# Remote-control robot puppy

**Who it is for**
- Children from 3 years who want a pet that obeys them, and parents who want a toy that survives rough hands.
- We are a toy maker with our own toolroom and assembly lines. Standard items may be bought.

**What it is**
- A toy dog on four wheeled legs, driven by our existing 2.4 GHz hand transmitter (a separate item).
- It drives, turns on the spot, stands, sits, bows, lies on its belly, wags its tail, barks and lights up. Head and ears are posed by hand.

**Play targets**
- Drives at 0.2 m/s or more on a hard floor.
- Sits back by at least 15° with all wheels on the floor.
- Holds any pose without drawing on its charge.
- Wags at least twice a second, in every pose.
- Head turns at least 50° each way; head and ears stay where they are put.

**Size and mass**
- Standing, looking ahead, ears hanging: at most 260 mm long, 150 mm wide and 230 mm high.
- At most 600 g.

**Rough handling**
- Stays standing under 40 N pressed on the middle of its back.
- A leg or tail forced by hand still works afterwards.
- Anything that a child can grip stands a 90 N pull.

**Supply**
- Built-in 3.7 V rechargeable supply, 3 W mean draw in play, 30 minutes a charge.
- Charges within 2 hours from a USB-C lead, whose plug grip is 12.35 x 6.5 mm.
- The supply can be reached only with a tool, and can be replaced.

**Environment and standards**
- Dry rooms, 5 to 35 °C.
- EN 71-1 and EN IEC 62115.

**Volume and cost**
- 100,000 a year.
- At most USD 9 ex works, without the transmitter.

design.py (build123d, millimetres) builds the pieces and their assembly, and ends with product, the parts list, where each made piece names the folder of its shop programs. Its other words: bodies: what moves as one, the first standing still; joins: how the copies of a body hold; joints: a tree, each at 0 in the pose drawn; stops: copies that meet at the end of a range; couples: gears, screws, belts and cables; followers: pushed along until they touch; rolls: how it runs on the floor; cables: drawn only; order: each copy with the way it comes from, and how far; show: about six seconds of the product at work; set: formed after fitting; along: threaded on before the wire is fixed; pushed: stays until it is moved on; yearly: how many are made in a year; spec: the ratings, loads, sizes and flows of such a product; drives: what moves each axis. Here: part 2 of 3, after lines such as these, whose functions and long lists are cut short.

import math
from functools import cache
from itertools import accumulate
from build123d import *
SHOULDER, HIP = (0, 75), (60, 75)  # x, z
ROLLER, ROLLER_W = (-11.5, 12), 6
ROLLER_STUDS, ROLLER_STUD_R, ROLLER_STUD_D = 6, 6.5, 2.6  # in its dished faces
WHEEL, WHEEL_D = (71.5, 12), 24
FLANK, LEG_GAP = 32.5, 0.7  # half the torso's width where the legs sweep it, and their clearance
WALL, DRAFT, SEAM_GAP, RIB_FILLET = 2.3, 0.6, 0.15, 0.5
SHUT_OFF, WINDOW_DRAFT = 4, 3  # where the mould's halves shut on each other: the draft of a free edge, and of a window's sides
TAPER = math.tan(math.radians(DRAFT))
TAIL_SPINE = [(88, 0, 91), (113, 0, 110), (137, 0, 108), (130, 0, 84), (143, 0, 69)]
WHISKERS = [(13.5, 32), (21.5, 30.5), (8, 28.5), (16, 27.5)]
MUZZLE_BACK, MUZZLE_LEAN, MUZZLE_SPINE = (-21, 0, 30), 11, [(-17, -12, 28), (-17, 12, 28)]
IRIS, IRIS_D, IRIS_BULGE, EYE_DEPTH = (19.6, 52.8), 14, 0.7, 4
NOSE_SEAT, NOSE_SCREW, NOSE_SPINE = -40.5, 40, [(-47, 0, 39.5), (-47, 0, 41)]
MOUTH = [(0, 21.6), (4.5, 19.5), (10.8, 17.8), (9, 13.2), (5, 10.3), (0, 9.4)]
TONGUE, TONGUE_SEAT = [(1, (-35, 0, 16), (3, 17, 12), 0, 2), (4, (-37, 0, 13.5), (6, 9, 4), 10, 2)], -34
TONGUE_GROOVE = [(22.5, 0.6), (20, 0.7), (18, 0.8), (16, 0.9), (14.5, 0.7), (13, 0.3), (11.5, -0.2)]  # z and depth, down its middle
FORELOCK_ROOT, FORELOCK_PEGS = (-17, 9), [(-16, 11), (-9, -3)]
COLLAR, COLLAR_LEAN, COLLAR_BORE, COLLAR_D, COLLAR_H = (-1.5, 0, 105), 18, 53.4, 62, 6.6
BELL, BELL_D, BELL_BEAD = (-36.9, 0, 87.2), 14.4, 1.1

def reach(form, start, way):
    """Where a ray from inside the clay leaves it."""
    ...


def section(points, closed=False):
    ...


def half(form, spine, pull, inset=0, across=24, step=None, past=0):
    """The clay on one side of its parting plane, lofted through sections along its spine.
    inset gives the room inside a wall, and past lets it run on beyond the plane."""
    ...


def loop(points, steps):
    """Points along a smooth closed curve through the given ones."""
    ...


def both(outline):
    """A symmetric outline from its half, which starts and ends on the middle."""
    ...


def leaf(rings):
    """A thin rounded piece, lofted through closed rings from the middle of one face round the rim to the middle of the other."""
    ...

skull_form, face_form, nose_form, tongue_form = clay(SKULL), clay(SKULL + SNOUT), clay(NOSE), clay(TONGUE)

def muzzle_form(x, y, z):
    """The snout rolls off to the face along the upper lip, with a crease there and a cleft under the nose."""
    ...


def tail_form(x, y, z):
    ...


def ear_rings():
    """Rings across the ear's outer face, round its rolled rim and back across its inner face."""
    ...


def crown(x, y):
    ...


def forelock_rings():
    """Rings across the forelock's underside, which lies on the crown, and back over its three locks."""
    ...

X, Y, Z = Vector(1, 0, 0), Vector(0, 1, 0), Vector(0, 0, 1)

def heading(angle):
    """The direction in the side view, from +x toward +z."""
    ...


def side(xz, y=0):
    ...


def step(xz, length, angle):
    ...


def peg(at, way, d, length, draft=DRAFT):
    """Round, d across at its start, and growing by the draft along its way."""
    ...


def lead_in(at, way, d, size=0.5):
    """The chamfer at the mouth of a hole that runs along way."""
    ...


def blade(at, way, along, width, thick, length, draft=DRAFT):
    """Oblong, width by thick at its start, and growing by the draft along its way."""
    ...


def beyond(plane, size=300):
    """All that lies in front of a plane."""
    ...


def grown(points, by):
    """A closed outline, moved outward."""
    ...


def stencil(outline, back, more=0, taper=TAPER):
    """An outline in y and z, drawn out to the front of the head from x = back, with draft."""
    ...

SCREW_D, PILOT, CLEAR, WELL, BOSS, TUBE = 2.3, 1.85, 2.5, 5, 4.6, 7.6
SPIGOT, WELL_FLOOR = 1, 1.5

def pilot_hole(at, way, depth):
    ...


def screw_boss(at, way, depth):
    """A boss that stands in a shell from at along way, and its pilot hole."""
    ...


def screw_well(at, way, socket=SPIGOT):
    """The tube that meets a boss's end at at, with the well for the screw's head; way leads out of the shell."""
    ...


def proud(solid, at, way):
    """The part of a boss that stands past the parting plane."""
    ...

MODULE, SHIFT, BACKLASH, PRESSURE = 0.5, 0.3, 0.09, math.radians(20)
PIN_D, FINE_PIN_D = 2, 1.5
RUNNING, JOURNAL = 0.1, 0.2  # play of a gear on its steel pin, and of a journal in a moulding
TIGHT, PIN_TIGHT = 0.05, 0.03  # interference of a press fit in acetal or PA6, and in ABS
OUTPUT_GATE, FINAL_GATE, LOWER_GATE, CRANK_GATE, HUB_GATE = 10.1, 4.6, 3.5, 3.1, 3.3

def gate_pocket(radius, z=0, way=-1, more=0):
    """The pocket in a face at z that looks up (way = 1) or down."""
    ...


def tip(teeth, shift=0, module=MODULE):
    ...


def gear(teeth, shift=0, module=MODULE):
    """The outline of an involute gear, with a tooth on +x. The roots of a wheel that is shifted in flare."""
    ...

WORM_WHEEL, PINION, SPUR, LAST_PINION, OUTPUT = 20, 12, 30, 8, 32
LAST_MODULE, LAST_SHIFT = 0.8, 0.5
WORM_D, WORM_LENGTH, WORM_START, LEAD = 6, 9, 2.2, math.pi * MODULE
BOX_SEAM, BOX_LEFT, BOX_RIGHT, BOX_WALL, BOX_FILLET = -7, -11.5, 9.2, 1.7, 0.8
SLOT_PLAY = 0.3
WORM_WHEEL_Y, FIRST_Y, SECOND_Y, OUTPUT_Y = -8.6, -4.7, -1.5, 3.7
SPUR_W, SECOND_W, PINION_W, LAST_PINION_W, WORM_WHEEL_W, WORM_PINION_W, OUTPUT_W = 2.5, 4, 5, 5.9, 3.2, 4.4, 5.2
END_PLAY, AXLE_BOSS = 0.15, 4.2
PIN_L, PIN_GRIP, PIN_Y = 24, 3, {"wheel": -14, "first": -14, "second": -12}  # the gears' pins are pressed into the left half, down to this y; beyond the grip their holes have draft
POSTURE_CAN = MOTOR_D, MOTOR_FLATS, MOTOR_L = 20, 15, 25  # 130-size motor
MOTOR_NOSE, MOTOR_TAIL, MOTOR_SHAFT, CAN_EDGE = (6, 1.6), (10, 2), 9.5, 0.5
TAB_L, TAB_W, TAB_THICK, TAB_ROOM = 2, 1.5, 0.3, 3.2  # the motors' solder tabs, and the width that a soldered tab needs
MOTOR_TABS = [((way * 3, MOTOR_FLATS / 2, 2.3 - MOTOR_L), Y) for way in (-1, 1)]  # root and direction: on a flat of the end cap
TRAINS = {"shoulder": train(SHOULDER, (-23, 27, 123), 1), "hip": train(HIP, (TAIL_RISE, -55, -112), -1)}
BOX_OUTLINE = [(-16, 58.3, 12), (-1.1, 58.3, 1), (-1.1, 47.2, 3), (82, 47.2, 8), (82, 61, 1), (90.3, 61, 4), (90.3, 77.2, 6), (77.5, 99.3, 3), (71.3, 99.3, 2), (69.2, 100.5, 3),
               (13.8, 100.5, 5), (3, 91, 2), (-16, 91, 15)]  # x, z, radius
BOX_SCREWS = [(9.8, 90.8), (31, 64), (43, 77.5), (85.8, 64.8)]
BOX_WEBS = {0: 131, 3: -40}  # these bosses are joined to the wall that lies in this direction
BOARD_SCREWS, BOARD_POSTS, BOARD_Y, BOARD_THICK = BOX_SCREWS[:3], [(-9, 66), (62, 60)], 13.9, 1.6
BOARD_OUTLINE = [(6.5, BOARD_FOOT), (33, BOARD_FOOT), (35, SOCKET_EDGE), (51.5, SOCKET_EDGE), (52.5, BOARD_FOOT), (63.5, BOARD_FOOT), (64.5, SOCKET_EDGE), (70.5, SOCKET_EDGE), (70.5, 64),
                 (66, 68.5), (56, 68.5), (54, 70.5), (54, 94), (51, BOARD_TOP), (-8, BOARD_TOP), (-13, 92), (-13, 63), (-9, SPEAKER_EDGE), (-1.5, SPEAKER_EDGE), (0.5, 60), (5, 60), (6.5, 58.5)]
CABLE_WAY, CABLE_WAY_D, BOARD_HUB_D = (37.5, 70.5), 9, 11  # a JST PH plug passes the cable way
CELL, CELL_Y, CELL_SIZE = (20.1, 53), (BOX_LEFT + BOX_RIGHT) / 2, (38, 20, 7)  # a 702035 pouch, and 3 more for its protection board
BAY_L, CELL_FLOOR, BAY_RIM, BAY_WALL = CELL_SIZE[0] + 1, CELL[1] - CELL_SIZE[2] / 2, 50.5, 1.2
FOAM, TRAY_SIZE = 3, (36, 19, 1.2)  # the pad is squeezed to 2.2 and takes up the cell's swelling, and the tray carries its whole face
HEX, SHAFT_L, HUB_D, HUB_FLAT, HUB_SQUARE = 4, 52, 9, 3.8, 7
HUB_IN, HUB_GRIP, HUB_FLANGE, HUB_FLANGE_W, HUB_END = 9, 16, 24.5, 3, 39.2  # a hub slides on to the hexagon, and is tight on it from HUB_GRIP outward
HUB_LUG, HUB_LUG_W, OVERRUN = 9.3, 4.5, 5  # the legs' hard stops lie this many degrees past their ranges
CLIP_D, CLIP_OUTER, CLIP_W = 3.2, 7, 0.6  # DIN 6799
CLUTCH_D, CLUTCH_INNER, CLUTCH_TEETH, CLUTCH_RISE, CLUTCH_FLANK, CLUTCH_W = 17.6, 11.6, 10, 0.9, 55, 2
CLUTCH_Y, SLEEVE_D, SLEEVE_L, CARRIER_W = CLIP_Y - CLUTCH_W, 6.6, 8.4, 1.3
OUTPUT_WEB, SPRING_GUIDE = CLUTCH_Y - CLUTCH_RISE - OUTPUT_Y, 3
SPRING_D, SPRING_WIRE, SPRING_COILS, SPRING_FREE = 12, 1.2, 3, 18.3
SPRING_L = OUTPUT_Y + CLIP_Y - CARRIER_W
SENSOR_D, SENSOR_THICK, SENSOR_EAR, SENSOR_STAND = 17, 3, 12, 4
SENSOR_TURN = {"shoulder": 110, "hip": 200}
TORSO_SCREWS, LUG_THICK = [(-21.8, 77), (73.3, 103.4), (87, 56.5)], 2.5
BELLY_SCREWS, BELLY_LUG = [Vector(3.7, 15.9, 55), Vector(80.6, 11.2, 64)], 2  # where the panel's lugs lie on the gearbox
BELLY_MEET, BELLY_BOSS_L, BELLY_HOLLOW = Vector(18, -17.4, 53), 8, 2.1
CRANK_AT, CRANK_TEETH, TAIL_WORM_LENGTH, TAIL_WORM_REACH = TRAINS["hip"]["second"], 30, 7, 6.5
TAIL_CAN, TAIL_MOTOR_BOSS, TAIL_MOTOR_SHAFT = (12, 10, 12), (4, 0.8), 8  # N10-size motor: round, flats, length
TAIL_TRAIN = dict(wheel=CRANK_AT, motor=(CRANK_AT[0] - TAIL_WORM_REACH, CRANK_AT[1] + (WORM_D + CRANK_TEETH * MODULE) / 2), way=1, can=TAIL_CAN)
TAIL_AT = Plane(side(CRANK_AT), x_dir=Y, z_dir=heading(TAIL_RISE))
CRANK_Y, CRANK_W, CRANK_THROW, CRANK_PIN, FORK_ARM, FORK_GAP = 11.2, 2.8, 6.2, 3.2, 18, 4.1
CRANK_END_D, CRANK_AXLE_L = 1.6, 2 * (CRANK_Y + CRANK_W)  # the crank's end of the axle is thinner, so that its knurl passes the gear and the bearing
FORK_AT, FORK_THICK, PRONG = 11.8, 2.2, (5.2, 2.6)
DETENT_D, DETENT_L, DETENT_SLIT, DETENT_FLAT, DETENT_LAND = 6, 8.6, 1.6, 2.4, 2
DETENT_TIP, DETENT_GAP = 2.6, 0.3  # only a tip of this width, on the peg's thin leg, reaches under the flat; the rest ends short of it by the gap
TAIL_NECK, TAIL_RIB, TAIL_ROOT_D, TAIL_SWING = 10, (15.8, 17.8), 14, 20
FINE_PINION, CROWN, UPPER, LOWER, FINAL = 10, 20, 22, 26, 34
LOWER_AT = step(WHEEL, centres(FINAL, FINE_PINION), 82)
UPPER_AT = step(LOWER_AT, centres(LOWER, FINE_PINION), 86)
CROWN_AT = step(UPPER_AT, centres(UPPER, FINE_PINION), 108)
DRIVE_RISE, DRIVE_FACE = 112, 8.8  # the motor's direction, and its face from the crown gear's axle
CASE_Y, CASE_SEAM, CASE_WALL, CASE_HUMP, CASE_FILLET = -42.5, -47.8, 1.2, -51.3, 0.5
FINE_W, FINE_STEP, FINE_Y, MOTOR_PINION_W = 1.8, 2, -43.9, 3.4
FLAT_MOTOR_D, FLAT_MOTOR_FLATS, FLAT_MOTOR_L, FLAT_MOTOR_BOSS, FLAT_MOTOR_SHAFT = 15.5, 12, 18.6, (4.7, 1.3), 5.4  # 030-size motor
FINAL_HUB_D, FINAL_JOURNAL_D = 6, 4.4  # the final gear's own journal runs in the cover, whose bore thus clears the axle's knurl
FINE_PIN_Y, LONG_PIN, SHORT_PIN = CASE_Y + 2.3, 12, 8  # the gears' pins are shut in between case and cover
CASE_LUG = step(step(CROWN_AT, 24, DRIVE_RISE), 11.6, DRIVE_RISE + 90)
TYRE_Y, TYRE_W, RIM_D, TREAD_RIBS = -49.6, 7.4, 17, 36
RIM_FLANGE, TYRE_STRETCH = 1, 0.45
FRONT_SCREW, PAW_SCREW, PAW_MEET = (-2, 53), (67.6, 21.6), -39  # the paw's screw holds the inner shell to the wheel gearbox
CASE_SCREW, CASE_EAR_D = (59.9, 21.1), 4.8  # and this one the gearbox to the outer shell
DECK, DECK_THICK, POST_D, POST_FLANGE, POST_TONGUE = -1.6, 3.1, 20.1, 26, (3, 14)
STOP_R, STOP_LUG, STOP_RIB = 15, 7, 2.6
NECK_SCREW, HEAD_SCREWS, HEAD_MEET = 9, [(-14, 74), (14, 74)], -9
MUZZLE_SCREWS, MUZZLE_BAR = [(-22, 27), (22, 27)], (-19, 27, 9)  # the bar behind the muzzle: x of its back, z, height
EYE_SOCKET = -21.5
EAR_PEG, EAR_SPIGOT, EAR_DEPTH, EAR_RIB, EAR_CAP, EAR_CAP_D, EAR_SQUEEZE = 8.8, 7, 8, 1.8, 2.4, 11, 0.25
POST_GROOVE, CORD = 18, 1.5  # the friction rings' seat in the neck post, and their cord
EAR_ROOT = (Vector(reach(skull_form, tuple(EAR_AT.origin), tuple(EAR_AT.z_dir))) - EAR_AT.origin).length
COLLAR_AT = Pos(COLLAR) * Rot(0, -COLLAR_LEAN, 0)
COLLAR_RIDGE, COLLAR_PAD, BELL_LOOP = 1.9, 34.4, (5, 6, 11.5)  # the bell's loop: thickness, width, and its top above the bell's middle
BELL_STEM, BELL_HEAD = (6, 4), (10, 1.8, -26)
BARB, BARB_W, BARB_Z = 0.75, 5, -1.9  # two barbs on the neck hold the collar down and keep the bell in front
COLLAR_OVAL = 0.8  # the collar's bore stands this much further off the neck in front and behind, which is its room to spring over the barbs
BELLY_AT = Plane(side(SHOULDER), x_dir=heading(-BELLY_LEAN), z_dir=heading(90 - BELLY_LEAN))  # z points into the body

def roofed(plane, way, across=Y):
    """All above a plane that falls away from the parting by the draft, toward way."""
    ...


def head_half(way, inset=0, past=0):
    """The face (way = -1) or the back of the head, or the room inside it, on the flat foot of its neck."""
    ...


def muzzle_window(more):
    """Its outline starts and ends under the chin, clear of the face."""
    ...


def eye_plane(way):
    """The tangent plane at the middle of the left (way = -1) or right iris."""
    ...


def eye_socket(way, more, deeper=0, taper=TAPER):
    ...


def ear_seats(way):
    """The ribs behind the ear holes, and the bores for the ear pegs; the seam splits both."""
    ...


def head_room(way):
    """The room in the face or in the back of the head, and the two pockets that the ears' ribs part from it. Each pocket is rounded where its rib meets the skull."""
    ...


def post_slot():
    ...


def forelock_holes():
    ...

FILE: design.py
@cache
def make_face():
    bosses = [screw_boss(Vector(HEAD_MEET + SPIGOT, y, z), -X, 11) for y, z in HEAD_SCREWS]
    neck_boss, neck_pilot = screw_boss(Vector(-POST_TONGUE[0] / 2, 0, NECK_SCREW), -X, 18)
    _, bores = ear_seats(-1)
    bar_x, bar_z, bar_h = MUZZLE_BAR
    irises = [Vector(EYE_SOCKET, way * IRIS[0], IRIS[1]) for way in (-1, 1)]
    with BuildPart() as face:
        add(head_half(-1))
        with BuildPart(mode=Mode.SUBTRACT):
            add(head_room(-1))
            add([*(boss for boss, _ in bosses), neck_boss], mode=Mode.SUBTRACT)
            add(blade((-POST_TONGUE[0] / 2 - 0.3, 0, NECK_SCREW / 2 - 1), -X, Z, NECK_SCREW - 1, 1.2, 28), mode=Mode.SUBTRACT)
            add(blade((bar_x, 0, bar_z), -X, Y, 100, bar_h, 40), mode=Mode.SUBTRACT)
            add([eye_socket(way, 1.6, 1.6) for way in (-1, 1)], mode=Mode.SUBTRACT)
            add([peg(p + X * WELL_FLOOR, -X, TUBE - 0.4, 12) for p in irises], mode=Mode.SUBTRACT)
        add([muzzle_window(SEAM_GAP), *(eye_socket(way, 0.3) for way in (-1, 1))], mode=Mode.SUBTRACT)
        add([*(pilot for _, pilot in bosses), neck_pilot, *bores, post_slot(), *forelock_holes()], mode=Mode.SUBTRACT)
        add([peg(p, -X, BOSS + 0.1, 12) for p in irises], mode=Mode.SUBTRACT)
        add([peg(p + X * 3, -X, CLEAR, 9, 0) for p in (*irises, *(Vector(bar_x, y, z) for y, z in MUZZLE_SCREWS))], mode=Mode.SUBTRACT)
    return face.part


@cache
def make_head_back():
    wells = [screw_well(Vector(HEAD_MEET + SPIGOT, y, z), X) for y, z in HEAD_SCREWS]
    neck_tube, neck_well = screw_well(Vector(POST_TONGUE[0] / 2, 0, NECK_SCREW), X, 0)
    _, bores = ear_seats(1)
    with BuildPart() as back:
        add(head_half(1))
        with BuildPart(mode=Mode.SUBTRACT):
            add(head_room(1))
            add([*(tube for tube, _ in wells), neck_tube], mode=Mode.SUBTRACT)
        add([proud(tube, (0, 0, 0), -X) for tube, _ in wells])
        add([*(hole for _, holes in wells for hole in holes), *neck_well, *bores, post_slot()], mode=Mode.SUBTRACT)
    return back.part


def nose_outline():
    middle = sum(map(Vector, NOSE_SPINE), Vector()) / 2
    return [reach(nose_form, tuple(middle), (0, math.cos(a), math.sin(a)))[1:] for a in (math.radians(k * 15 + 90) for k in range(24))]


def nose_pocket(more, deeper=0):
    return stencil(nose_outline(), NOSE_SEAT + deeper, more)


def mouth_pocket(more, deeper=0):
    return stencil(both(MOUTH), TONGUE_SEAT + deeper, more)


@cache
def muzzle_skin(inset):
    return half(muzzle_form, MUZZLE_SPINE, -X, inset, *((64, 1.5) if inset else (88, 0.9)))


@cache
def make_muzzle():
    bosses = [screw_boss(Vector(-18, y, z), -X, 18) for y, z in MUZZLE_SCREWS]
    on_lip = lambda y, z: Vector(reach(muzzle_form, (-20, y, z), (-1, 0, 0)))
    with BuildPart() as muzzle:
        add(muzzle_skin(0))
        with BuildPart(mode=Mode.SUBTRACT):
            add(muzzle_skin(WALL))
            add([*(boss for boss, _ in bosses), nose_pocket(1.7, WELL_FLOOR), mouth_pocket(1.4, 1.4)], mode=Mode.SUBTRACT)
        add(muzzle_window(0), mode=Mode.INTERSECT)
        add([nose_pocket(0.35), mouth_pocket(0.1), peg((NOSE_SEAT + 3, 0, NOSE_SCREW), -X, CLEAR, 5, 0), *(pilot for _, pilot in bosses)], mode=Mode.SUBTRACT)
        add([peg(on_lip(way * y, z) + X, -X, 0.9, 3, 0) for y, z in WHISKERS for way in (-1, 1)], mode=Mode.SUBTRACT)
    return muzzle.part


@cache
def make_nose():
    boss, pilot = screw_boss(Vector(NOSE_SEAT, 0, NOSE_SCREW), -X, 11)
    widest, rim = NOSE_SPINE[0][0], nose_outline()
    depth = NOSE_SEAT - widest
    with BuildPart() as nose:
        add(half(nose_form, NOSE_SPINE, -X, 0, 32))
        add(Solid.make_loft([section([(widest + f * depth, *p) for p in grown(rim, -0.08 - 0.3 * f - 1.1 * f * f)], True) for f in (0, 0.5, 1)]))
        with BuildPart(mode=Mode.SUBTRACT):
            add(half(nose_form, NOSE_SPINE, -X, 2.9, 28, None, depth + 1))
            add(boss, mode=Mode.SUBTRACT)
        add(pilot, mode=Mode.SUBTRACT)
    return nose.part


@cache
def make_tongue():
    middle = Vector(TONGUE_SEAT, 0, 14)
    floor = [Vector(reach(tongue_form, (TONGUE_SEAT, 0, z), (-1, 0, 0))) + X * depth for z, depth in TONGUE_GROOVE]
    with BuildPart() as tongue:
        add(half(tongue_form, [middle - Y * 3, middle + Y * 3], -X, 0, 48))
        rim = loop(both(MOUTH), 3)
        add(Solid.make_loft([section([(x, *p) for p in grown(rim, more)], True) for x, more in ((TONGUE_SEAT + 1, 0), (TONGUE_SEAT - 11, -0.14))], ruled=True), mode=Mode.INTERSECT)
        add(Solid.make_loft([Wire.make_polygon([p, p + (-3, 4, 0), p + (-3, -4, 0)]) for p in floor]), mode=Mode.SUBTRACT)
        add(blade(middle + X - Z * 0.3, -X, Y, 10, 3.6, 6.5, -6), mode=Mode.SUBTRACT)
    return tongue.part


def iris_prism(more):
    return peg((-26, -IRIS[0], IRIS[1]), -X, IRIS_D + more, 12, 0)


IRIS_SUNK, EYE_PILOT = 2, 8


@cache
def make_eye_white_left():
    with BuildPart() as white:
        add(eye_socket(-1, 0.15, 0, -TAPER))
        add(head_half(-1), mode=Mode.INTERSECT)
        add(iris_prism(0.15) & beyond(eye_plane(-1).offset(-IRIS_SUNK)), mode=Mode.SUBTRACT)
        add(peg((-20, -IRIS[0], IRIS[1]), -X, BOSS + 0.35, 15, 0), mode=Mode.SUBTRACT)
    return white.part


@cache
def make_eye_lens_left():
    plane, curve = eye_plane(-1), 20
    stem, pilot = screw_boss(Vector(EYE_SOCKET, -IRIS[0], IRIS[1]), -X, EYE_PILOT)
    with BuildPart() as lens:
        add(Plane(plane.origin + plane.z_dir * (IRIS_BULGE - curve), x_dir=-plane.z_dir).location * Solid.make_sphere(curve))
        add(iris_prism(0), mode=Mode.INTERSECT)
        add(beyond(plane.offset(-IRIS_SUNK)), mode=Mode.INTERSECT)
        add(stem - beyond(plane.offset(-IRIS_SUNK + 0.5)))
        add(pilot, mode=Mode.SUBTRACT)
    return lens.part


@cache
def make_forelock():
    with BuildPart() as lock:
        add(leaf(forelock_rings()))
        add([peg((x, y, crown(x, y) + 1.2), -Z, 3.05, 4.6, -DRAFT) for x, y in FORELOCK_PEGS])
    return lock.part


EAR_STEP = EAR_ROOT - EAR_DEPTH + 0.05  # the peg's shoulder, along the peg
EAR_END = EAR_ROOT - EAR_DEPTH - EAR_RIB - CORD + EAR_SQUEEZE  # and its end, where the cap lies


@cache
def make_ear_left():
    """Drawn about its peg, which flares into the flap."""
    flap = leaf(ear_rings())
    inside = min(point.Z for point, _ in flap.find_intersection_points(Axis.Z))
    with BuildPart() as ear:
        add(flap)
        add(peg(Z * (inside + 1.7), -Z, EAR_PEG + 0.1, inside + 1.7 - EAR_STEP, -DRAFT))
        add([peg(Z * (inside - 1.4), Z, EAR_PEG - 0.1, 2.6, 25), peg(Z * EAR_END, Z, EAR_SPIGOT, EAR_STEP - EAR_END, 0)])
        add(pilot_hole(Z * EAR_END, Z, inside - EAR_END), mode=Mode.SUBTRACT)
    return ear.part


@cache
def make_ear_cap():
    with BuildPart() as cap:
        Cylinder(EAR_CAP_D / 2, EAR_CAP, align=(Align.CENTER, Align.CENTER, Align.MAX))
        Hole(CLEAR / 2)
    return cap.part


@cache
def make_neck_post():
    """It turns in the torso's deck on a friction ring; its lug ends the turn, and its tongue is clamped in the head."""
    under, middle = DECK - DECK_THICK - 0.25, DECK - DECK_THICK / 2
    flange, journal, groove = POST_FLANGE / 2, POST_D / 2, POST_GROOVE / 2
    with BuildPart() as post:
        with BuildSketch(Plane.XZ):
            Polygon((0, 0), (flange, -0.35), (flange, DECK + 0.3), (journal, DECK + 0.15), (journal, middle + 1), (groove, middle + 0.95), (groove, middle - 0.95), (journal, middle - 1),
                    (journal, under + 0.05), (flange - 0.5, under - 0.1), (flange - 0.5, under - 1.55), (7.4, under - 1.8), (7.3, -2), (0, -2), align=None)
        revolve(axis=Axis.Z)
        add(blade((10, 0, under - 0.85), X, Y, STOP_LUG + 0.2, 1.4, STOP_R - 9, -DRAFT))
        add(blade(-Z, Z, Y, POST_TONGUE[1], POST_TONGUE[0], NECK_SCREW + 5, 0))
        add(peg((-3, 0, NECK_SCREW), X, CLEAR, 6, 0), mode=Mode.SUBTRACT)
    return post.part


# ---- Collar and bell
def barb_pockets(more=0):
    return [blade((0, way * (COLLAR_BORE / 2 - 0.3), BARB_Z - more), Z, X, BARB_W + 0.3 + 2 * more, 2 * (BARB + 0.5 + more), COLLAR_H + 20 * more, WINDOW_DRAFT) for way in (-1, 1)]


@cache
def make_collar():
    ridge, bore, draft = COLLAR_RIDGE, COLLAR_BORE / 2, COLLAR_H * math.tan(math.radians(1))
    with BuildPart() as collar:
        with BuildSketch(Plane.XZ):
            with Locations([(COLLAR_D / 2 - ridge, way * (COLLAR_H / 2 - ridge)) for way in (-1, 1)]):
                Circle(ridge)
            Polygon((0, -COLLAR_H / 2), (COLLAR_D / 2 - ridge, -COLLAR_H / 2), (COLLAR_D / 2 - 0.7, 0), (COLLAR_D / 2 - ridge, COLLAR_H / 2), (0, COLLAR_H / 2), align=None)
        revolve(axis=Axis.Z)
        add(blade((3 - COLLAR_PAD, 0, -0.4), Z, Y, 7, 6, COLLAR_H / 2 + 0.4, -1))
        with BuildSketch(Plane.XY.offset(-COLLAR_H / 2)):
            Ellipse(bore + COLLAR_OVAL, bore)
        with BuildSketch(Plane.XY.offset(COLLAR_H / 2)):
            Ellipse(bore + COLLAR_OVAL - draft, bore - draft)
        loft(mode=Mode.SUBTRACT)
        add(barb_pockets(), mode=Mode.SUBTRACT)
    return collar.part


BELL_HOLLOW, BELL_LIP = 11.2, 13


def bell_half(way):
    """A bowl with half of the bead round its rim, and half of the stem."""
    (wide, high), (head, thick, seat) = BELL_STEM, BELL_HEAD
    neck = seat + RUNNING - BELL[0]
    with BuildPart() as bowl:
        with BuildSketch(Plane.XZ):
            Circle(BELL_D / 2)
            with Locations((BELL_D / 2 - 0.2, 0)):
                Circle(BELL_BEAD)
            Rectangle(BELL_D, BELL_D, align=(Align.MIN, Align.MIN if way > 0 else Align.MAX), mode=Mode.INTERSECT)
        revolve(axis=Axis.Z)
        with BuildSketch():
            Rectangle(neck, wide, align=(Align.MIN, Align.CENTER))
            with Locations((neck + thick / 2, 0)):
                RectangleRounded(thick, head, 0.4)
        extrude(amount=way * high / 2)
        Sphere(BELL_HOLLOW / 2, mode=Mode.SUBTRACT)
    return bowl.part


@cache
def make_bell_top():
    """The loop's back lies along the collar's axis, so that the collar slides down behind it."""
    thick, wide, high = BELL_LOOP
    collar = Pos(-Vector(BELL)) * COLLAR_AT * beyond(Plane((-COLLAR_PAD - JOURNAL, 0, 0), z_dir=X))
    with BuildPart() as hanger:
        with BuildSketch(Plane.YZ.offset(-thick / 2)):
            with Locations((0, high - wide / 2)):
                Circle(wide / 2)
                Rectangle(wide, wide / 2, align=(Align.CENTER, Align.MAX))
        extrude(amount=thick)
        add(collar, mode=Mode.SUBTRACT)
    with BuildPart() as top:
        add([bell_half(1), hanger.part])
        Sphere(BELL_HOLLOW / 2, mode=Mode.SUBTRACT)
        add(peg(-Z, Z, BELL_LIP + RUNNING, 1.6, 0), mode=Mode.SUBTRACT)
    return top.part


@cache
def make_bell_bottom():
    with BuildPart() as bottom:
        add(bell_half(-1))
        add(peg((0, 0, 0), Z, BELL_LIP, 0.5, 0) - peg(-Z, Z, BELL_HOLLOW + 0.05, 2, 0))
    return bottom.part


# ---- Tail
TAIL_PEGS, TAIL_WALL = [(114, 104), (139, 71)], 1.8


@cache
def tail_half(way, inset=0, past=0):
    skin = half(tail_form, TAIL_SPINE, Y * way, inset, 24 if inset else 32, 1.2, past)
    return skin & roofed(TAIL_AT.offset(FORK_AT + FORK_THICK + DETENT_L if inset else TAIL_RIB[1] + 0.5), -way)


def detent_flat(start, more=0):
    """What a flat takes off the tail's socket or off its peg, along the tail's axis."""
    return blade((0, DETENT_FLAT + more + 1, start), Z, X, 2 * DETENT_D, 2, 2 * DETENT_L, 0)


def tail(way):
    """The left half (way = -1) has the locating pins, and the right half their sockets. The weld's energy director melts away and is not drawn"""
    along, at = TAIL_AT.z_dir, lambda s: TAIL_AT.offset(s).origin
    start = FORK_AT + FORK_THICK
    thick = TAIL_RIB[0] - 0.2 - start
    collar = peg(at(start - 1), along, TAIL_NECK + 4, thick + 2, 0) & blade(at(start + thick / 2), Y * way, along, thick, 16, 8, -DRAFT)
    root = collar + peg(at(start + 0.2), along, TAIL_NECK, 6, 0)
    with BuildPart() as shell:
        add([tail_half(way), root & beyond(Plane((0, 0, 0), z_dir=Y * way))])
        with BuildPart(mode=Mode.SUBTRACT):
            add(tail_half(way, TAIL_WALL, 1))
            add([peg(side(p), Y * way, 4, 15) for p in TAIL_PEGS], mode=Mode.SUBTRACT)
        add(TAIL_AT.location * (peg(Z * (start - 1), Z, DETENT_D, DETENT_L + 2, 0) - detent_flat(start + DETENT_L - DETENT_LAND)), mode=Mode.SUBTRACT)
        if way < 0:
            add([peg(side(p), Y, 1.9, 2, 0) for p in TAIL_PEGS])
        else:
            add([peg(side(p, -1), Y, 2.05, 8, -DRAFT) for p in TAIL_PEGS], mode=Mode.SUBTRACT)
    return shell.part


@cache
def make_tail_left():
    return tail(-1)


@cache
def make_tail_right():
    return tail(1)


UP = (Align.CENTER, Align.CENTER, Align.MIN)


@cache
def make_tail_lever():
    """Drawn about the tail's axis: a slit peg with the detent's tip for the tail, and a fork for the crank pin."""
    wide, thick = PRONG
    with BuildPart() as lever:
        with BuildSketch(Plane.XY.offset(FORK_AT)):
            with Locations((FORK_ARM / 2 - 1, 0)):
                RectangleRounded(FORK_ARM + 7, FORK_GAP + 2 * wide + 1.2, 2)
        extrude(amount=FORK_THICK)
        with BuildSketch(Plane.XY.offset(FORK_AT + FORK_THICK)):
            Circle((DETENT_D + TIGHT) / 2)
            Rectangle(2 * DETENT_D, DETENT_SLIT, mode=Mode.SUBTRACT)
        extrude(amount=DETENT_L - DETENT_LAND - DETENT_GAP)
        add(detent_flat(FORK_AT + FORK_THICK, TIGHT / 2), mode=Mode.SUBTRACT)
        chamfer(lever.edges().group_by(Axis.Z)[-1], 0.4)
        with BuildSketch(Plane.XY.offset(FORK_AT + FORK_THICK)):
            with Locations((0, DETENT_SLIT / 2)):
                Rectangle(DETENT_TIP, DETENT_FLAT + (TIGHT - DETENT_SLIT) / 2, align=(Align.CENTER, Align.MIN))
        extrude(amount=DETENT_L)
        chamfer(lever.edges().group_by(Axis.Z)[-1], 0.4)
        with BuildSketch(Plane.XY.offset(FORK_AT).reverse()):
            with Locations([(FORK_ARM, way * (FORK_GAP + wide) / 2) for way in (-1, 1)]):
                SlotOverall(wide + 0.24, thick + 0.24, rotation=90)
        extrude(amount=FORK_AT + CRANK_THROW + 2, taper=0.55)
    return lever.part


@cache
def make_tail_crank():
    with BuildPart() as crank:
        with BuildSketch():
            Circle(3.2)
            with Locations((CRANK_THROW / 2, 0)):
                SlotCenterToCenter(CRANK_THROW, 5)
        extrude(amount=CRANK_W)
        add(peg((CRANK_THROW, 0, CRANK_W), Z, CRANK_PIN + 0.05, FORK_ARM - CRANK_Y - 0.8, -DRAFT))
        add([peg(-Z, Z, CRANK_END_D - TIGHT, 5, 0), gate_pocket(CRANK_GATE)], mode=Mode.SUBTRACT)
    return crank.part


# ---- Posture gearbox
def rounded(corners, more=0):
    """A face in the side view, from corners with radii."""
    face = Face(Wire.make_polygon([side(c) for c in corners]))
    for x, z, r in corners:
        face = face.fillet_2d(r, [face.vertices().sort_by_distance((x, 0, z))[0]])
    return Face(face.outer_wire().offset_2d(more, Kind.INTERSECTION)) if more else face


def slab(face, y0, y1, draft=DRAFT):
    """A face of the side view, drawn from y0 to y1, where it is smaller by the draft."""
    way = Y * math.copysign(1, y1 - y0)
    face = face if face.normal_at().dot(way) > 0 else -face
    return Solid.extrude_taper(Pos(0, y0, 0) * face, way * abs(y1 - y0), draft)


def dished(solid, y, radius):
    """Rounds the edges of a solid's floor, which lies at y."""
    return solid.fillet(radius, solid.edges().filter_by(lambda e: all(abs((e @ t).Y - y) < 0.001 for t in (0, 0.5, 1))))


def slotted(at, way, d, length, draft=DRAFT):
    """A seat for something round that leaves it free along x."""
    with BuildSketch(Plane(at, x_dir=X, z_dir=way), mode=Mode.PRIVATE) as seat:
        SlotCenterToCenter(SLOT_PLAY, d)
    return Solid.extrude_taper(seat.sketch.face(), way * length, -draft)


def motor_plane(train):
    """On the motor's face, with z along its shaft and x across its round sides."""
    return Plane(side(train["motor"], BOX_SEAM), x_dir=Y, z_dir=X * train["way"])


def can(plane, d, flats, start, end):
    """A motor's drawn can: round, with two flats."""
    body = (peg(plane.offset(start).origin, plane.z_dir, d, end - start, 0) & blade(plane.offset(start - 1).origin, plane.z_dir, plane.x_dir, d + 2, flats, end - start + 2, 0)).solid()
    return body.fillet(CAN_EDGE, body.edges())


def cradle(train, more):
    """The room for a motor in the left half, or the wall round it."""
    plane, (d, flats, length) = motor_plane(train), train["can"]
    middle, length = plane.offset(-length / 2).origin, length + 2 * more
    return peg(middle - plane.z_dir * (length / 2 + 1), plane.z_dir, d + 2 * more, length + 2, 0) & blade(middle + Y, -Y, X, length + 0.14, flats + 2 * more + 0.14, 14, -DRAFT)


def motor_holes():
    """Seats for the posture motors' bearing bosses."""
    planes = [motor_plane(train) for train in TRAINS.values()]
    return [hole for m in planes for hole in (peg(m.offset(-1).origin, m.z_dir, MOTOR_NOSE[0] + 0.1, 3, 0), peg(m.offset(1 - MOTOR_L).origin, -m.z_dir, MOTOR_TAIL[0] + 0.1, 3.2, 0))]


def cradle_notches():
    """Room in the cradles for the soldered tabs of all three motors, and for the tail motor's nose."""
    tail, deep = motor_plane(TAIL_TRAIN), BOX_SEAM + 1 - BOX_LEFT
    (_, flat, along), _ = MOTOR_TABS[0]
    notches = [blade(motor_plane(train).from_local_coords((1, flat + 1, along)), -Y, X, TAB_ROOM + 0.2, 3, deep, -DRAFT) for train in TRAINS.values()]
    return [*notches, blade(tail.from_local_coords((1, 0, -TAIL_CAN[2] - 1)), -Y, X, 3, TAIL_MOTOR_BOSS[0] + 0.4, deep + 0.7, -DRAFT),
            peg(tail.offset(-1).origin, tail.z_dir, TAIL_MOTOR_BOSS[0] + 0.1, 3, 0)]

def axles():
    """Each axle with the y of the two faces that its gears run between, and of its pin's foot; the crank's axle has none."""
    for train in TRAINS.values():
        yield train["wheel"], WORM_WHEEL_Y - END_PLAY, WORM_WHEEL_Y + WORM_WHEEL_W + WORM_PINION_W + END_PLAY, PIN_Y["wheel"]
        yield train["first"], FIRST_Y - END_PLAY, FIRST_Y + SPUR_W + PINION_W + END_PLAY, PIN_Y["first"]
        crank = train["second"] == CRANK_AT
        yield train["second"], (WORM_WHEEL_Y if crank else SECOND_Y) - END_PLAY, SECOND_Y + SECOND_W + LAST_PINION_W + END_PLAY, None if crank else PIN_Y["second"]


def cell_door(way):
    """The bay is open below, so the cell comes out when the belly panel is off. Its rim rises from the seam."""
    rim = Plane(side((0, BAY_RIM), BOX_SEAM), z_dir=Z - Y * way * math.tan(math.radians(SHUT_OFF)))
    return blade(side((CELL[0] - 2, BAY_RIM), BOX_SEAM - way), Y * way, X, BAY_L + 4.5, 12, 22) - beyond(rim)


def box_shell(way):
    """The outside of the left (way = -1) or right half."""
    outside = (BOX_RIGHT if way > 0 else BOX_LEFT) + way * BOX_WALL
    return dished(slab(rounded(BOX_OUTLINE), BOX_SEAM, outside), outside, BOX_FILLET + BOX_WALL)


def box_rooms(way):
    """The room for the gears, and the bay for the cell and its foam pad, which a roof and an end wall part from it. Both are rounded at their floor."""
    floor, (_, under, _), (front, foot, corner) = BOX_RIGHT if way > 0 else BOX_LEFT, BOX_OUTLINE[0], BOX_OUTLINE[2]
    end, roof = CELL[0] + BAY_L / 2 + 0.2, under + BOX_WALL - BAY_WALL
    back = end + BAY_WALL - BOX_WALL
    gears = rounded([BOX_OUTLINE[0], (back, under, 0.5), (back, foot, corner), *BOX_OUTLINE[3:]], -BOX_WALL)
    bay = rounded([(x, z, BAY_WALL) for x, z in ((front + BOX_WALL, foot - 3), (end, foot - 3), (end, roof), (front + BOX_WALL, roof))])
    return [dished(slab(face, BOX_SEAM - way, floor), floor, BOX_FILLET) for face in (gears, bay)]


def gearbox_left_in_place():
    outside, meets, trains = BOX_LEFT - BOX_WALL, [side(p, BOX_SEAM - SPIGOT) for p in BOX_SCREWS], (*TRAINS.values(), TAIL_TRAIN)
    wells, left = [screw_well(p, -Y) for p in meets], beyond(Plane((0, BOX_SEAM, 0), z_dir=-Y))
    crank_room = peg(side(CRANK_AT, BOX_LEFT), Y, 2 * tip(CRANK_TEETH) + 2, 8)
    tail_bed = blade(motor_plane(TAIL_TRAIN).offset(-TAIL_CAN[2] / 2).origin, -Y, X, TAIL_CAN[2] + 2 * BOX_WALL + 0.2, TAIL_CAN[1] + 2 * BOX_WALL + 0.2, 5)
    with BuildPart() as box:
        add([box_shell(-1), *(cradle(train, BOX_WALL) & left for train in trains)])
        with BuildPart(mode=Mode.SUBTRACT):
            add(box_rooms(-1))
            add([*(tube for tube, _ in wells), blade(side(step(BOX_SCREWS[1], 3.4, -90), BOX_SEAM), -Y, X, 6, 2.2, 8)], mode=Mode.SUBTRACT)
            add([wall - crank_room for wall in (tail_bed, *(cradle(train, BOX_WALL) for train in trains))], mode=Mode.SUBTRACT)
            beds = [cradle(train, 0.05).solid() for train in trains]
            add([bed.fillet(RIB_FILLET, bed.edges().filter_by_position(Axis.Y, 2 * BOX_LEFT, BOX_SEAM)) for bed in beds])
        add([peg(side(p, face), -Y, AXLE_BOSS, face - outside - 0.5) for p, face, _, _ in axles()])
        add([peg(side(p, -CRANK_AXLE_L / 2 - 1.3), Y, AXLE_BOSS, 2.6) for p, _, _, foot in axles() if foot != PIN_Y["second"]])
        stands = [side(step(train["axis"], SENSOR_EAR, SENSOR_TURN[name]), outside - SENSOR_STAND) for name, train in TRAINS.items()]
        bearings = [side(p, outside - SENSOR_STAND) for p in (SHOULDER, HIP)]
        add([*(peg(p, Y, BOSS, SENSOR_STAND + 0.5) for p in stands), *(peg(p, Y, HUB_D + 3, SENSOR_STAND + 0.5) for p in bearings)])
        add([*(pilot_hole(p, Y, 6.5) for p in stands), *(hole for _, holes in wells for hole in holes), *motor_holes(), *cradle_notches()], mode=Mode.SUBTRACT)
        for p, face, _, foot in axles():
            d, floor = (PIN_D - PIN_TIGHT, side(p, foot)) if foot else (PIN_D + JOURNAL, side(p, -CRANK_AXLE_L / 2 - END_PLAY))
            add([peg(floor, Y, d, PIN_GRIP, 0), peg(floor + Y * PIN_GRIP, Y, d, 11), lead_in(side(p, face), -Y, d, 0.4)], mode=Mode.SUBTRACT)
        add([*(peg(side(p, BOX_LEFT + 1), -Y, HUB_D + JOURNAL, 12) for p in (SHOULDER, HIP)), *(lead_in(p, Y, HUB_D + JOURNAL) for p in bearings)], mode=Mode.SUBTRACT)
        add([peg(side(CABLE_WAY, -15), Y, CABLE_WAY_D, 6, 0), cell_door(-1), slotted(meets[-1], Y, BOSS + 0.15, SPIGOT + 1, 1)], mode=Mode.SUBTRACT)
    return box.part


@cache
def make_gearbox_left():
    """It leans like the belly panel, and has the boss for that panel's left screw. Two ribs tie the boss to the cell's bay, up to the roof that backs them."""
    meet, wall, deep = BELLY_AT.to_local_coords(BELLY_MEET), BOX_LEFT - BOX_WALL, BELLY_BOSS_L - BOX_WALL
    foot = Vector(meet.X, wall, meet.Z)
    boss = blade(foot + Z * BELLY_BOSS_L / 2, -Y, Z, BELLY_BOSS_L, BOSS + 0.1, wall - meet.Y + BOSS / 2, -DRAFT)
    with BuildPart() as box:
        add(BELLY_AT.to_local_coords(gearbox_left_in_place()))
        add(boss.fillet(2, boss.faces().sort_by(Axis.Y)[0].edges().sort_by(SortBy.LENGTH)[-2:]))
        add([pilot_hole(meet, Z, deep), blade(foot - Y * BELLY_HOLLOW / 2, Z, Y, BELLY_HOLLOW, BELLY_HOLLOW, deep, -DRAFT)], mode=Mode.SUBTRACT)
    return box.part


@cache
def make_gearbox_right():
    outside, motors = BOX_RIGHT + BOX_WALL, [motor_plane(train) for train in TRAINS.values()]
    bosses = [screw_boss(side(p, BOX_SEAM - SPIGOT), Y, 13.5 if p in BOARD_SCREWS else 15) for p in BOX_SCREWS]
    webs = [Plane(side(step(BOX_SCREWS[k], 5, way)), x_dir=heading(way), z_dir=Y) * SlotCenterToCenter(10, BOSS + 0.4) for k, way in BOX_WEBS.items()]
    tail_can = motor_plane(TAIL_TRAIN).from_local_coords((TAIL_CAN[0] / 2 + 0.05, 1, -TAIL_CAN[2] / 2))
    belly_boss = BELLY_SCREWS[1] - Y * 5
    with BuildPart() as box:
        add(box_shell(1))
        for p in TORSO_SCREWS:
            root = min((step(p, 7, a) for a in range(0, 360, 15)), key=lambda q: math.dist(q, (42, 74)))
            add(peg(side(p, BOX_SEAM), Y, TUBE + 0.4, LUG_THICK, 0))
            add(blade((side(p, BOX_SEAM) + side(root, BOX_SEAM)) / 2, Y, side(root) - side(p), 7, TUBE, LUG_THICK, 0))
        with BuildPart(mode=Mode.SUBTRACT):
            add(box_rooms(1))
            add([*(boss for boss, _ in bosses), *(slab(web.face(), BOX_SEAM - 1, BOX_RIGHT + 0.3, -DRAFT) for web in webs)], mode=Mode.SUBTRACT)
            add([peg(side(p, face), Y, AXLE_BOSS + SLOT_PLAY * bool(foot and p in TRAINS["hip"].values()), 12) for p, _, face, foot in axles()], mode=Mode.SUBTRACT)
            add([blade(m.offset(s).origin, Y, Z, wide, 1.2, 18) for m in motors for s, wide in ((0.85, 12), (-MOTOR_L - 0.85, 6))], mode=Mode.SUBTRACT)
            add([blade(tail_can, Y, Z, TAIL_CAN[1], 1.2, 12), peg(belly_boss, Y, BOSS, 5), blade(belly_boss, Y, X, 6.4, 3, 5)], mode=Mode.SUBTRACT)
        add([proud(boss, (0, BOX_SEAM, 0), -Y) for boss, _ in bosses])
        stands = [side(p, BOARD_Y) for p in BOARD_SCREWS] + BELLY_SCREWS
        bearings = [side(p, BOARD_Y - 1) for p in (SHOULDER, HIP)]
        add([peg(p, -Y, d, p.Y - outside + 0.5) for d, places in ((BOSS, stands), (HUB_D + 3, bearings), (2.4, [side(p, BOARD_Y) for p in BOARD_POSTS])) for p in places])
        add([peg(side(p, foot + PIN_L + 1.1), -Y, AXLE_BOSS, 3) for p, _, _, foot in axles() if foot == PIN_Y["second"]])
        add([*(pilot for _, pilot in bosses), *(pilot_hole(p, -Y, 5.9) for p in stands), *motor_holes()], mode=Mode.SUBTRACT)
        for p, _, face, foot in axles():
            seat = slotted if p in TRAINS["hip"].values() else peg
            bore = [seat(side(p, foot + PIN_L + RUNNING), -Y, PIN_D + RUNNING, 14), lead_in(side(p, face), Y, PIN_D + RUNNING)] if foot else peg(side(p, 12), -Y, PIN_D + JOURNAL, 5, 0)
            add(bore, mode=Mode.SUBTRACT)
        add([hole for p in bearings for hole in (peg(p, -Y, HUB_D + JOURNAL, 5, 0), lead_in(p, -Y, HUB_D + JOURNAL))], mode=Mode.SUBTRACT)
        add([peg(side(CABLE_WAY, 8), Y, CABLE_WAY_D, 5, 0), cell_door(1), *(peg(side(p, BOX_SEAM - 1), Y, BOSS + 0.2, LUG_THICK + 2, 0) for p in TORSO_SCREWS)], mode=Mode.SUBTRACT)
    return box.part


def worm(length, shaft_d):
    """One start, right-handed; a groove lies on +x at its first face."""
    root, crest, flank = WORM_D / 2 - 1.2 * MODULE, WORM_D / 2 + MODULE, math.tan(math.radians(20))
    width = lambda r: LEAD / 4 + 0.01 + (r - WORM_D / 2) * flank
    shape = Face(Wire.make_polygon([(r, 0, s * width(r)) for r, s in ((root, -1), (crest + 0.1, -1), (crest + 0.1, 1), (root, 1))]))
    groove = Solid.sweep(shape, Edge.make_helix(LEAD, LEAD, WORM_D / 2), is_frenet=True)
    with BuildPart() as part:
        Cylinder(crest, length, rotation=(0, 0, 100), align=UP)
        chamfer(part.edges().filter_by(GeomType.CIRCLE), crest - root + 0.1)
        for k in range(-1, math.ceil(length / LEAD) + 1):
            add(Pos(0, 0, k * LEAD) * groove, mode=Mode.SUBTRACT)
        add(peg(-Z, Z, shaft_d - TIGHT, length + 2, 0), mode=Mode.SUBTRACT)
    return part.part


@cache
def make_worm():
    return worm(WORM_LENGTH, PIN_D)


@cache
def make_tail_worm():
    return worm(TAIL_WORM_LENGTH, FINE_PIN_D)


def compound(wheel, wheel_w, pinion, pinion_w, bore):
    """A wheel with a pinion on its upper face."""
    with BuildPart() as part:
        extrude(wheel, wheel_w)
        extrude(Pos(0, 0, wheel_w) * pinion, pinion_w)
        add(peg(-Z, Z, bore, wheel_w + pinion_w + 2, 0), mode=Mode.SUBTRACT)
    return part.part


@cache
def make_worm_wheel():
    return compound(gear(WORM_WHEEL), WORM_WHEEL_W, gear(PINION, SHIFT), WORM_PINION_W, PIN_D + RUNNING)


@cache
def make_step_gear():
    return compound(gear(SPUR, -SHIFT), SPUR_W, gear(PINION, SHIFT), PINION_W, PIN_D + RUNNING)


@cache
def make_second_gear():
    return compound(gear(SPUR, -SHIFT), SECOND_W, gear(LAST_PINION, LAST_SHIFT, LAST_MODULE), LAST_PINION_W, PIN_D + RUNNING)


@cache
def make_crank_gear():
    """The tail's worm wheel; its hub is the face on which the hip's second gear runs."""
    with BuildPart() as part:
        extrude(gear(CRANK_TEETH), WORM_WHEEL_W)
        add(peg(Z * (SECOND_Y - END_PLAY - WORM_WHEEL_Y), -Z, AXLE_BOSS, SECOND_Y - END_PLAY - WORM_WHEEL_Y))
        Hole((PIN_D - TIGHT) / 2)
    return part.part


# The clutch is pressed on the cross shaft. The output gear turns and slides on its sleeve, and the spring seats their face teeth with no play.
# Two clips hold this stack together: 42 N at rest, and 47 N as the teeth ride over. That takes 0.36 N m greased (friction 0.1), 0.43 at 0.15 and 0.53 at 0.2.
CLUTCH_TORQUE = 0.36
SPRING_BORE = SPRING_D - 2 * SPRING_WIRE - 0.3


def clutch_teeth(z, way, turn):
    def across(r):
        middle, slope = math.pi * r / CLUTCH_TEETH / 2 - 0.02, CLUTCH_RISE / 2 * math.tan(math.radians(CLUTCH_FLANK))
        return Wire.make_polygon([(r, s * (middle + k * slope), z + way * (1 - k) * CLUTCH_RISE / 2) for s, k in ((-1, 1.2), (1, 1.2), (1, -0.85), (-1, -0.85))])
    tooth = Solid.make_loft([across(CLUTCH_INNER / 2), across(CLUTCH_D / 2 - 0.4)], ruled=True)
    return [Rot(0, 0, (k + turn) * 360 / CLUTCH_TEETH) * tooth for k in range(CLUTCH_TEETH)]


def hexagon(across_flats):
    return RegularPolygon(across_flats / 2, 6, major_radius=False)


@cache
def make_output_gear():
    with BuildPart() as part:
        extrude(gear(OUTPUT, -LAST_SHIFT, LAST_MODULE), OUTPUT_W)
        add([peg(Z * OUTPUT_WEB, Z, CLUTCH_D + 0.8, OUTPUT_W), gate_pocket(OUTPUT_GATE, OUTPUT_W, 1)], mode=Mode.SUBTRACT)
        add([peg((0, 0, 0), -Z, SPRING_BORE, SPRING_GUIDE, -DRAFT), *clutch_teeth(OUTPUT_WEB, 1, 0)])
        add(peg(Z * OUTPUT_W, -Z, SLEEVE_D + JOURNAL, OUTPUT_W + SPRING_GUIDE, 0), mode=Mode.SUBTRACT)
    return part.part


@cache
def make_clutch():
    with BuildPart() as part:
        Cylinder(CLUTCH_D / 2, CLUTCH_W, align=UP)
        add([peg((0, 0, 0), -Z, SLEEVE_D, SLEEVE_L, -DRAFT), *clutch_teeth(0, -1, 0.5)])
        for way in (-1, 1):  # the bore is straight in its middle, and opens by the draft toward both ends
            with BuildSketch(Plane.XY.offset((CLUTCH_W - SLEEVE_L + way * PIN_GRIP) / 2)):
                hexagon(HEX - TIGHT)
            extrude(amount=way * SLEEVE_L, taper=-DRAFT, mode=Mode.SUBTRACT)
        with BuildSketch(Plane.XY.offset((CLUTCH_W - SLEEVE_L) / 2)):
            hexagon(HEX - TIGHT)
        extrude(amount=PIN_GRIP / 2, both=True, mode=Mode.SUBTRACT)
    return part.part


@cache
def make_clutch_carrier():
    """It carries the spring's other end."""
    with BuildPart() as part:
        Cylinder(SPRING_D / 2 + 0.5, CARRIER_W, align=UP)
        add(peg(Z * CARRIER_W, Z, SPRING_BORE, SPRING_GUIDE, -DRAFT))
        with BuildSketch():
            hexagon(HEX + JOURNAL)
        extrude(amount=CARRIER_W + SPRING_GUIDE, taper=-DRAFT, mode=Mode.SUBTRACT)
    return part.part


@cache
def make_clutch_spring():
    with BuildPart() as spring:
        Cylinder(SPRING_D / 2, SPRING_L, align=UP)
        Hole(SPRING_D / 2 - SPRING_WIRE)
    return spring.part


SHAFT_CHAMFER, GROOVE_W = 0.5, CLIP_W + 0.05


@cache
def make_cross_shaft():
    corner, end = HEX / math.sqrt(3), SHAFT_L / 2
    with BuildPart() as shaft:
        with BuildSketch():
            hexagon(HEX)
        extrude(amount=end, both=True)
        with BuildSketch(Plane.XZ):
            Polygon((corner - SHAFT_CHAMFER, end), (corner + 1, end - SHAFT_CHAMFER - 1), (corner + 1, end), align=None)
            with Locations((CLIP_D / 2, HUB_IN)):
                Rectangle(2, GROOVE_W, align=(Align.MIN, Align.MAX))
            mirror(about=Plane.XZ)
        revolve(axis=Axis.Z, mode=Mode.SUBTRACT)
    return shaft.part


@cache
def make_shaft_clip():
    with BuildPart() as clip:
        with BuildSketch():
            Circle(CLIP_OUTER / 2)
            Circle(CLIP_D / 2, mode=Mode.SUBTRACT)
            Rectangle(CLIP_OUTER, 0.85 * CLIP_D, align=(Align.MIN, Align.CENTER), mode=Mode.SUBTRACT)
        extrude(amount=CLIP_W)
    return clip.part


@cache
def make_leg_hub():
    """z is the distance from the middle of the dog. A flat drives the sensor and clocks the hub in the press, two lugs meet the torso's stop, and the square end drives the leg."""
    with BuildPart() as hub:
        add([peg(Z * HUB_IN, Z, HUB_D, HUB_END - HUB_IN, 0), peg(Z * HUB_FLANGE, Z, HUB_D + 4, HUB_FLANGE_W, 0)])
        chamfer(hub.edges().sort_by(Axis.Z)[0], 0.5)
        add(blade((-HUB_LUG_W / 2, 0, HUB_FLANGE), Z, Y, 2 * HUB_LUG, HUB_LUG_W, HUB_FLANGE_W, 0))
        add(blade((HUB_FLAT + 2, 0, HUB_IN), Z, Y, 10, 4, 12, 0), mode=Mode.SUBTRACT)
        with BuildSketch(Plane.XY.offset(FLANK + LEG_GAP - 0.3)):
            Circle(HUB_D)
            Rectangle(HUB_SQUARE, HUB_SQUARE, mode=Mode.SUBTRACT)
        extrude(amount=10, mode=Mode.SUBTRACT)
        chamfer(hub.edges().group_by(Axis.Z)[-1], 0.3)
        for across_flats, depth in ((HEX + JOURNAL, HUB_GRIP), (HEX - TIGHT, SHAFT_L / 2 + 2.5)):
            with BuildSketch():
                hexagon(across_flats)
            extrude(amount=depth, mode=Mode.SUBTRACT)
        add([peg(Z * HUB_IN, Z, PILOT, HUB_END, 0), lead_in(Z * HUB_IN, Z, HEX + JOURNAL, 0.6)], mode=Mode.SUBTRACT)
    return hub.part


DRIVE_AT = Plane(side(step(CROWN_AT, DRIVE_FACE, DRIVE_RISE), CASE_SEAM), x_dir=heading(DRIVE_RISE - 90), z_dir=-heading(DRIVE_RISE))
FINE_AXLES = ((LOWER_AT, LOWER), (UPPER_AT, UPPER), (CROWN_AT, CROWN + 2))


def case_outline(more, axles=((WHEEL, FINAL), *FINE_AXLES), motor=True):
    """Round the gears, the motor's pinion and the motor."""
    flat = lambda xz: Plane(side(xz), x_dir=heading(DRIVE_RISE), z_dir=Y)
    faces = [Face(Wire.make_circle(tip(teeth) + 0.3 + more, flat(p))) for p, teeth in axles]
    faces.append(Face.make_rect(7.3 + more, 7 + 2 * more, flat(step(CROWN_AT, 3.65 + more / 2, DRIVE_RISE))))
    if motor:
        faces.append(Face.make_rect(FLAT_MOTOR_L + 3, FLAT_MOTOR_D + 2.6, flat(step(CROWN_AT, DRIVE_FACE + FLAT_MOTOR_L / 2, DRIVE_RISE))))
        faces.append(Face(Wire.make_circle(BOSS / 2 + 1.3, flat(CASE_LUG))))
    return faces[0].fuse(*faces[1:]).clean().face()


def drive_pocket(way):
    """The motor's bed in the case (way = 1) or in the cover, with a notch for its soldered tabs."""
    middle = DRIVE_AT.offset(-FLAT_MOTOR_L / 2).origin
    bed = peg(middle - DRIVE_AT.z_dir * 12, DRIVE_AT.z_dir, FLAT_MOTOR_D + 0.1, 24, 0) & blade(middle - Y * way, Y * way, DRIVE_AT.z_dir, FLAT_MOTOR_L + 0.24, 20, 6.8, -DRAFT)
    notch = blade(DRIVE_AT.offset(-FLAT_MOTOR_L - 1).origin - Y * way, Y * way, DRIVE_AT.z_dir, 4, FLAT_MOTOR_D - 1.5, 1 + TAB_ROOM / 2, -DRAFT)
    return [bed, notch, peg(DRIVE_AT.offset(2.5).origin, -DRIVE_AT.z_dir, FLAT_MOTOR_BOSS[0] + 0.1, FLAT_MOTOR_L + 5, 0)]


def case_ear(way):
    """Case and cover each have an ear for the screw in the toe."""
    at = side(CASE_SCREW, CASE_SEAM)
    return peg(at, Y * way, CASE_EAR_D, CASE_WALL, -2) + blade(at + heading(-20) * 2.5, Y * way, heading(-20), 5, CASE_EAR_D - 0.2, CASE_WALL, -2)


def case_holes(journal):
    return [peg(side(p, CASE_Y + 1), -Y, d, 12, draft) for p, d, draft in ((WHEEL, journal + JOURNAL, 0), (CASE_LUG, BOSS + 0.15, DRAFT), (CASE_SCREW, CLEAR, 0))]


def pin_seats(more=0):
    """The blind holes of the gears' pins, through case and cover."""
    return [peg(side(p, FINE_PIN_Y + RUNNING + more), -Y, FINE_PIN_D + RUNNING / 2 + 2 * more, (SHORT_PIN if p == LOWER_AT else LONG_PIN) + 2 * (RUNNING + more), 0) for p, _ in FINE_AXLES]


@cache
def make_wheel_case_left():
    floor, room = CASE_Y - CASE_WALL, case_outline(0, motor=False)
    with BuildPart() as case:
        add([slab(case_outline(CASE_WALL - 0.1), CASE_SEAM, CASE_Y, 1), case_ear(1), peg(side(PAW_SCREW, PAW_MEET), -Y, BOSS, PAW_MEET - CASE_Y + 0.5)])
        add(dished(slab(room.fillet_2d(CASE_FILLET + 0.3, room.vertices()), CASE_SEAM, floor), floor, CASE_FILLET), mode=Mode.SUBTRACT)
        add(peg(side(UPPER_AT, floor), -Y, 3.4, FINE_STEP + 0.1, 0))
        add([peg(side(p, FINE_PIN_Y + 1), -Y, 3.6, FINE_PIN_Y + 1 - CASE_Y) for p, _ in FINE_AXLES])
        add([*drive_pocket(1), *case_holes(PIN_D), *pin_seats(), pilot_hole(side(PAW_SCREW, PAW_MEET), -Y, 6)], mode=Mode.SUBTRACT)
    return case.part


@cache
def make_wheel_cover_left():
    with BuildPart() as cover:
        add([slab(case_outline(CASE_WALL - 0.1), CASE_SEAM, CASE_SEAM - CASE_WALL, 0), case_ear(-1)])
        hump = case_outline(CASE_WALL - 0.1, FINE_AXLES[1:], False)
        add(slab(hump, CASE_SEAM - CASE_WALL, CASE_HUMP - CASE_WALL))
        add(slab(case_outline(0, FINE_AXLES[1:], False), CASE_SEAM, CASE_HUMP), mode=Mode.SUBTRACT)
        add([peg(side(p, CASE_HUMP), Y, 3.4, FINE_Y - 2 * FINE_STEP - FINE_W - RUNNING - CASE_HUMP, 0) for p, _ in FINE_AXLES[1:]])
        add([peg(side(p, FINE_PIN_Y - LONG_PIN - 1), Y, 3.6, 1) for p, _ in FINE_AXLES[1:]])
        add([*drive_pocket(-1), *case_holes(FINAL_JOURNAL_D), *pin_seats()], mode=Mode.SUBTRACT)
    return cover.part


@cache
def make_final_gear():
    with BuildPart() as part:
        extrude(gear(FINAL, -SHIFT), FINE_W)
        Cylinder(FINAL_HUB_D / 2, FINE_STEP + FINE_W, align=UP)
        Cylinder(FINAL_JOURNAL_D / 2, FINE_Y - TYRE_Y - JOURNAL, align=UP)
        Hole((PIN_D - TIGHT) / 2)
        add(gate_pocket(FINAL_GATE), mode=Mode.SUBTRACT)
    return part.part


@cache
def make_lower_gear():
    with BuildPart() as part:
        add(compound(gear(LOWER, -SHIFT), FINE_W, gear(FINE_PINION, SHIFT), FINE_STEP, FINE_PIN_D + RUNNING))
        add(gate_pocket(LOWER_GATE), mode=Mode.SUBTRACT)
    return part.part


@cache
def make_upper_gear():
    return compound(gear(UPPER, -SHIFT), FINE_W, gear(FINE_PINION, SHIFT), FINE_STEP, FINE_PIN_D + RUNNING)


CROWN_Y, CROWN_WEB = -43.8, 0.85


@cache
def make_crown_gear():
    pitch, level = CROWN * MODULE / 2, CROWN_Y - CASE_SEAM - FINE_PINION * MODULE / 2
    width = lambda h: max(math.pi * MODULE / 4 - 0.13 - (h - level) * math.tan(math.radians(21)), 0.07)
    flank = Face(Wire.make_polygon([(pitch - 0.3, s * width(h), h) for s, h in ((-1, CROWN_WEB - 0.1), (1, CROWN_WEB - 0.1), (1, level + 0.45), (-1, level + 0.45))]))
    with BuildPart() as part:
        Cylinder(pitch + 0.8, CROWN_WEB, align=UP)
        with PolarLocations(0, CROWN):
            add(Solid.extrude(flank, X * 1))
        extrude(Pos(0, 0, CROWN_WEB) * gear(FINE_PINION, SHIFT), CROWN_Y - FINE_Y + 2 * FINE_STEP + FINE_W - CROWN_WEB)
        Hole((FINE_PIN_D + RUNNING) / 2)
    return part.part


@cache
def make_motor_pinion():
    with BuildPart() as part:
        extrude(gear(FINE_PINION), MOTOR_PINION_W)
        Hole((FINE_PIN_D - TIGHT) / 2)
    return part.part


# ---- Wheels
def rim(d):
    """The hub's outside: a groove between two flanges, with two keys for the tyre."""
    flanges = [peg(Z * z, Z, d + 2, RIM_FLANGE, 0) for z in (0, TYRE_W - RIM_FLANGE)]
    return [*flanges, peg((0, 0, 0), Z, d, TYRE_W, 0), blade((0, 0, 0), Z, X, d + 1.6, 2.4, TYRE_W, 0)]


@cache
def make_wheel_hub():
    with BuildPart() as hub:
        add(rim(RIM_D))
        web = Z * (TYRE_W - 1.5)
        add(peg(web, -Z, RIM_D - 3.2, TYRE_W), mode=Mode.SUBTRACT)
        add(peg(web, -Z, 5, web.Z, -DRAFT))
        with PolarLocations(0, 5):
            add(blade(web + X * (RIM_D / 4 + 0.2), -Z, X, RIM_D / 2 - 2.4, 1.1, web.Z - 0.7, -DRAFT))
        Hole((PIN_D - TIGHT) / 2)
        add(gate_pocket(HUB_GATE, TYRE_W, 1), mode=Mode.SUBTRACT)
    return hub.part


@cache
def make_tyre():
    """Stretched into the hub's groove."""
    with BuildPart() as tyre:
        with BuildSketch():
            Circle(WHEEL_D / 2)
            with PolarLocations(WHEEL_D / 2, TREAD_RIBS, 180 / TREAD_RIBS):
                Rectangle(1.4, 0.9, mode=Mode.SUBTRACT)
        extrude(amount=TYRE_W, taper=DRAFT)
        add(rim(RIM_D - TYRE_STRETCH), mode=Mode.SUBTRACT)
    return tyre.part


@cache
def make_roller():
    r, w = WHEEL_D / 2, ROLLER_W / 2
    with BuildPart() as roller:
        with BuildSketch(Plane.XZ):
            half_section = [(BOSS / 2 + 0.3, w), (3.9, w), (4.1, 0.9), (r - 3, 0.9), (r - 2.7, w), (r - 0.9, w), (r - 0.2, w - 1.2)]
            Polygon(*half_section, (r, 0), *[(a, -b) for a, b in half_section[::-1]], align=None)
        revolve(axis=Axis.Z)
        for way in (-1, 1):
            with PolarLocations(r, 18):
                add(blade(Z * way * 0.9, Z * way, X, 1.5, 1.3, w, 5), mode=Mode.SUBTRACT)
            with PolarLocations(ROLLER_STUD_R, ROLLER_STUDS, way * 90 / ROLLER_STUDS):
                add(peg(Z * way * 0.9, Z * way, ROLLER_STUD_D, 1.5, -3))
    return roller.part


# ---- Board, pad and bought parts
BOARD_AT = Plane((0, BOARD_Y, 0), x_dir=-X, z_dir=Y)


@cache
def make_main_board():
    with BuildPart() as board:
        with BuildSketch():
            Polygon(*[(-x, z) for x, z in BOARD_OUTLINE[::-1]], align=None)
            with Locations([(-x, z) for x, z in BOARD_SCREWS]):
                Circle(1.35, mode=Mode.SUBTRACT)
            with Locations((-CABLE_WAY[0], CABLE_WAY[1])):
                Circle(CABLE_WAY_D / 2, mode=Mode.SUBTRACT)
            with Locations((-SHOULDER[0], SHOULDER[1])):
                Circle(BOARD_HUB_D / 2, mode=Mode.SUBTRACT)
        extrude(amount=BOARD_THICK)
    return board.part


FOAM_SIZE, FOAM_CORNER = (30, 16), 2


@cache
def make_cell_pad():
    with BuildPart() as pad:
        with BuildSketch():
            RectangleRounded(*FOAM_SIZE, FOAM_CORNER)
        extrude(amount=FOAM)
    return pad.part


@cache
def make_cell_tray():
    with BuildPart() as tray:
        with BuildSketch():
            RectangleRounded(*TRAY_SIZE[:2], FOAM_CORNER)
        extrude(amount=TRAY_SIZE[2])
    return tray.part


@cache
def make_cell():
    with BuildPart() as cell:
        Box(*CELL_SIZE)
        fillet(cell.edges().filter_by(Axis.X), 1.5)
    return cell.part
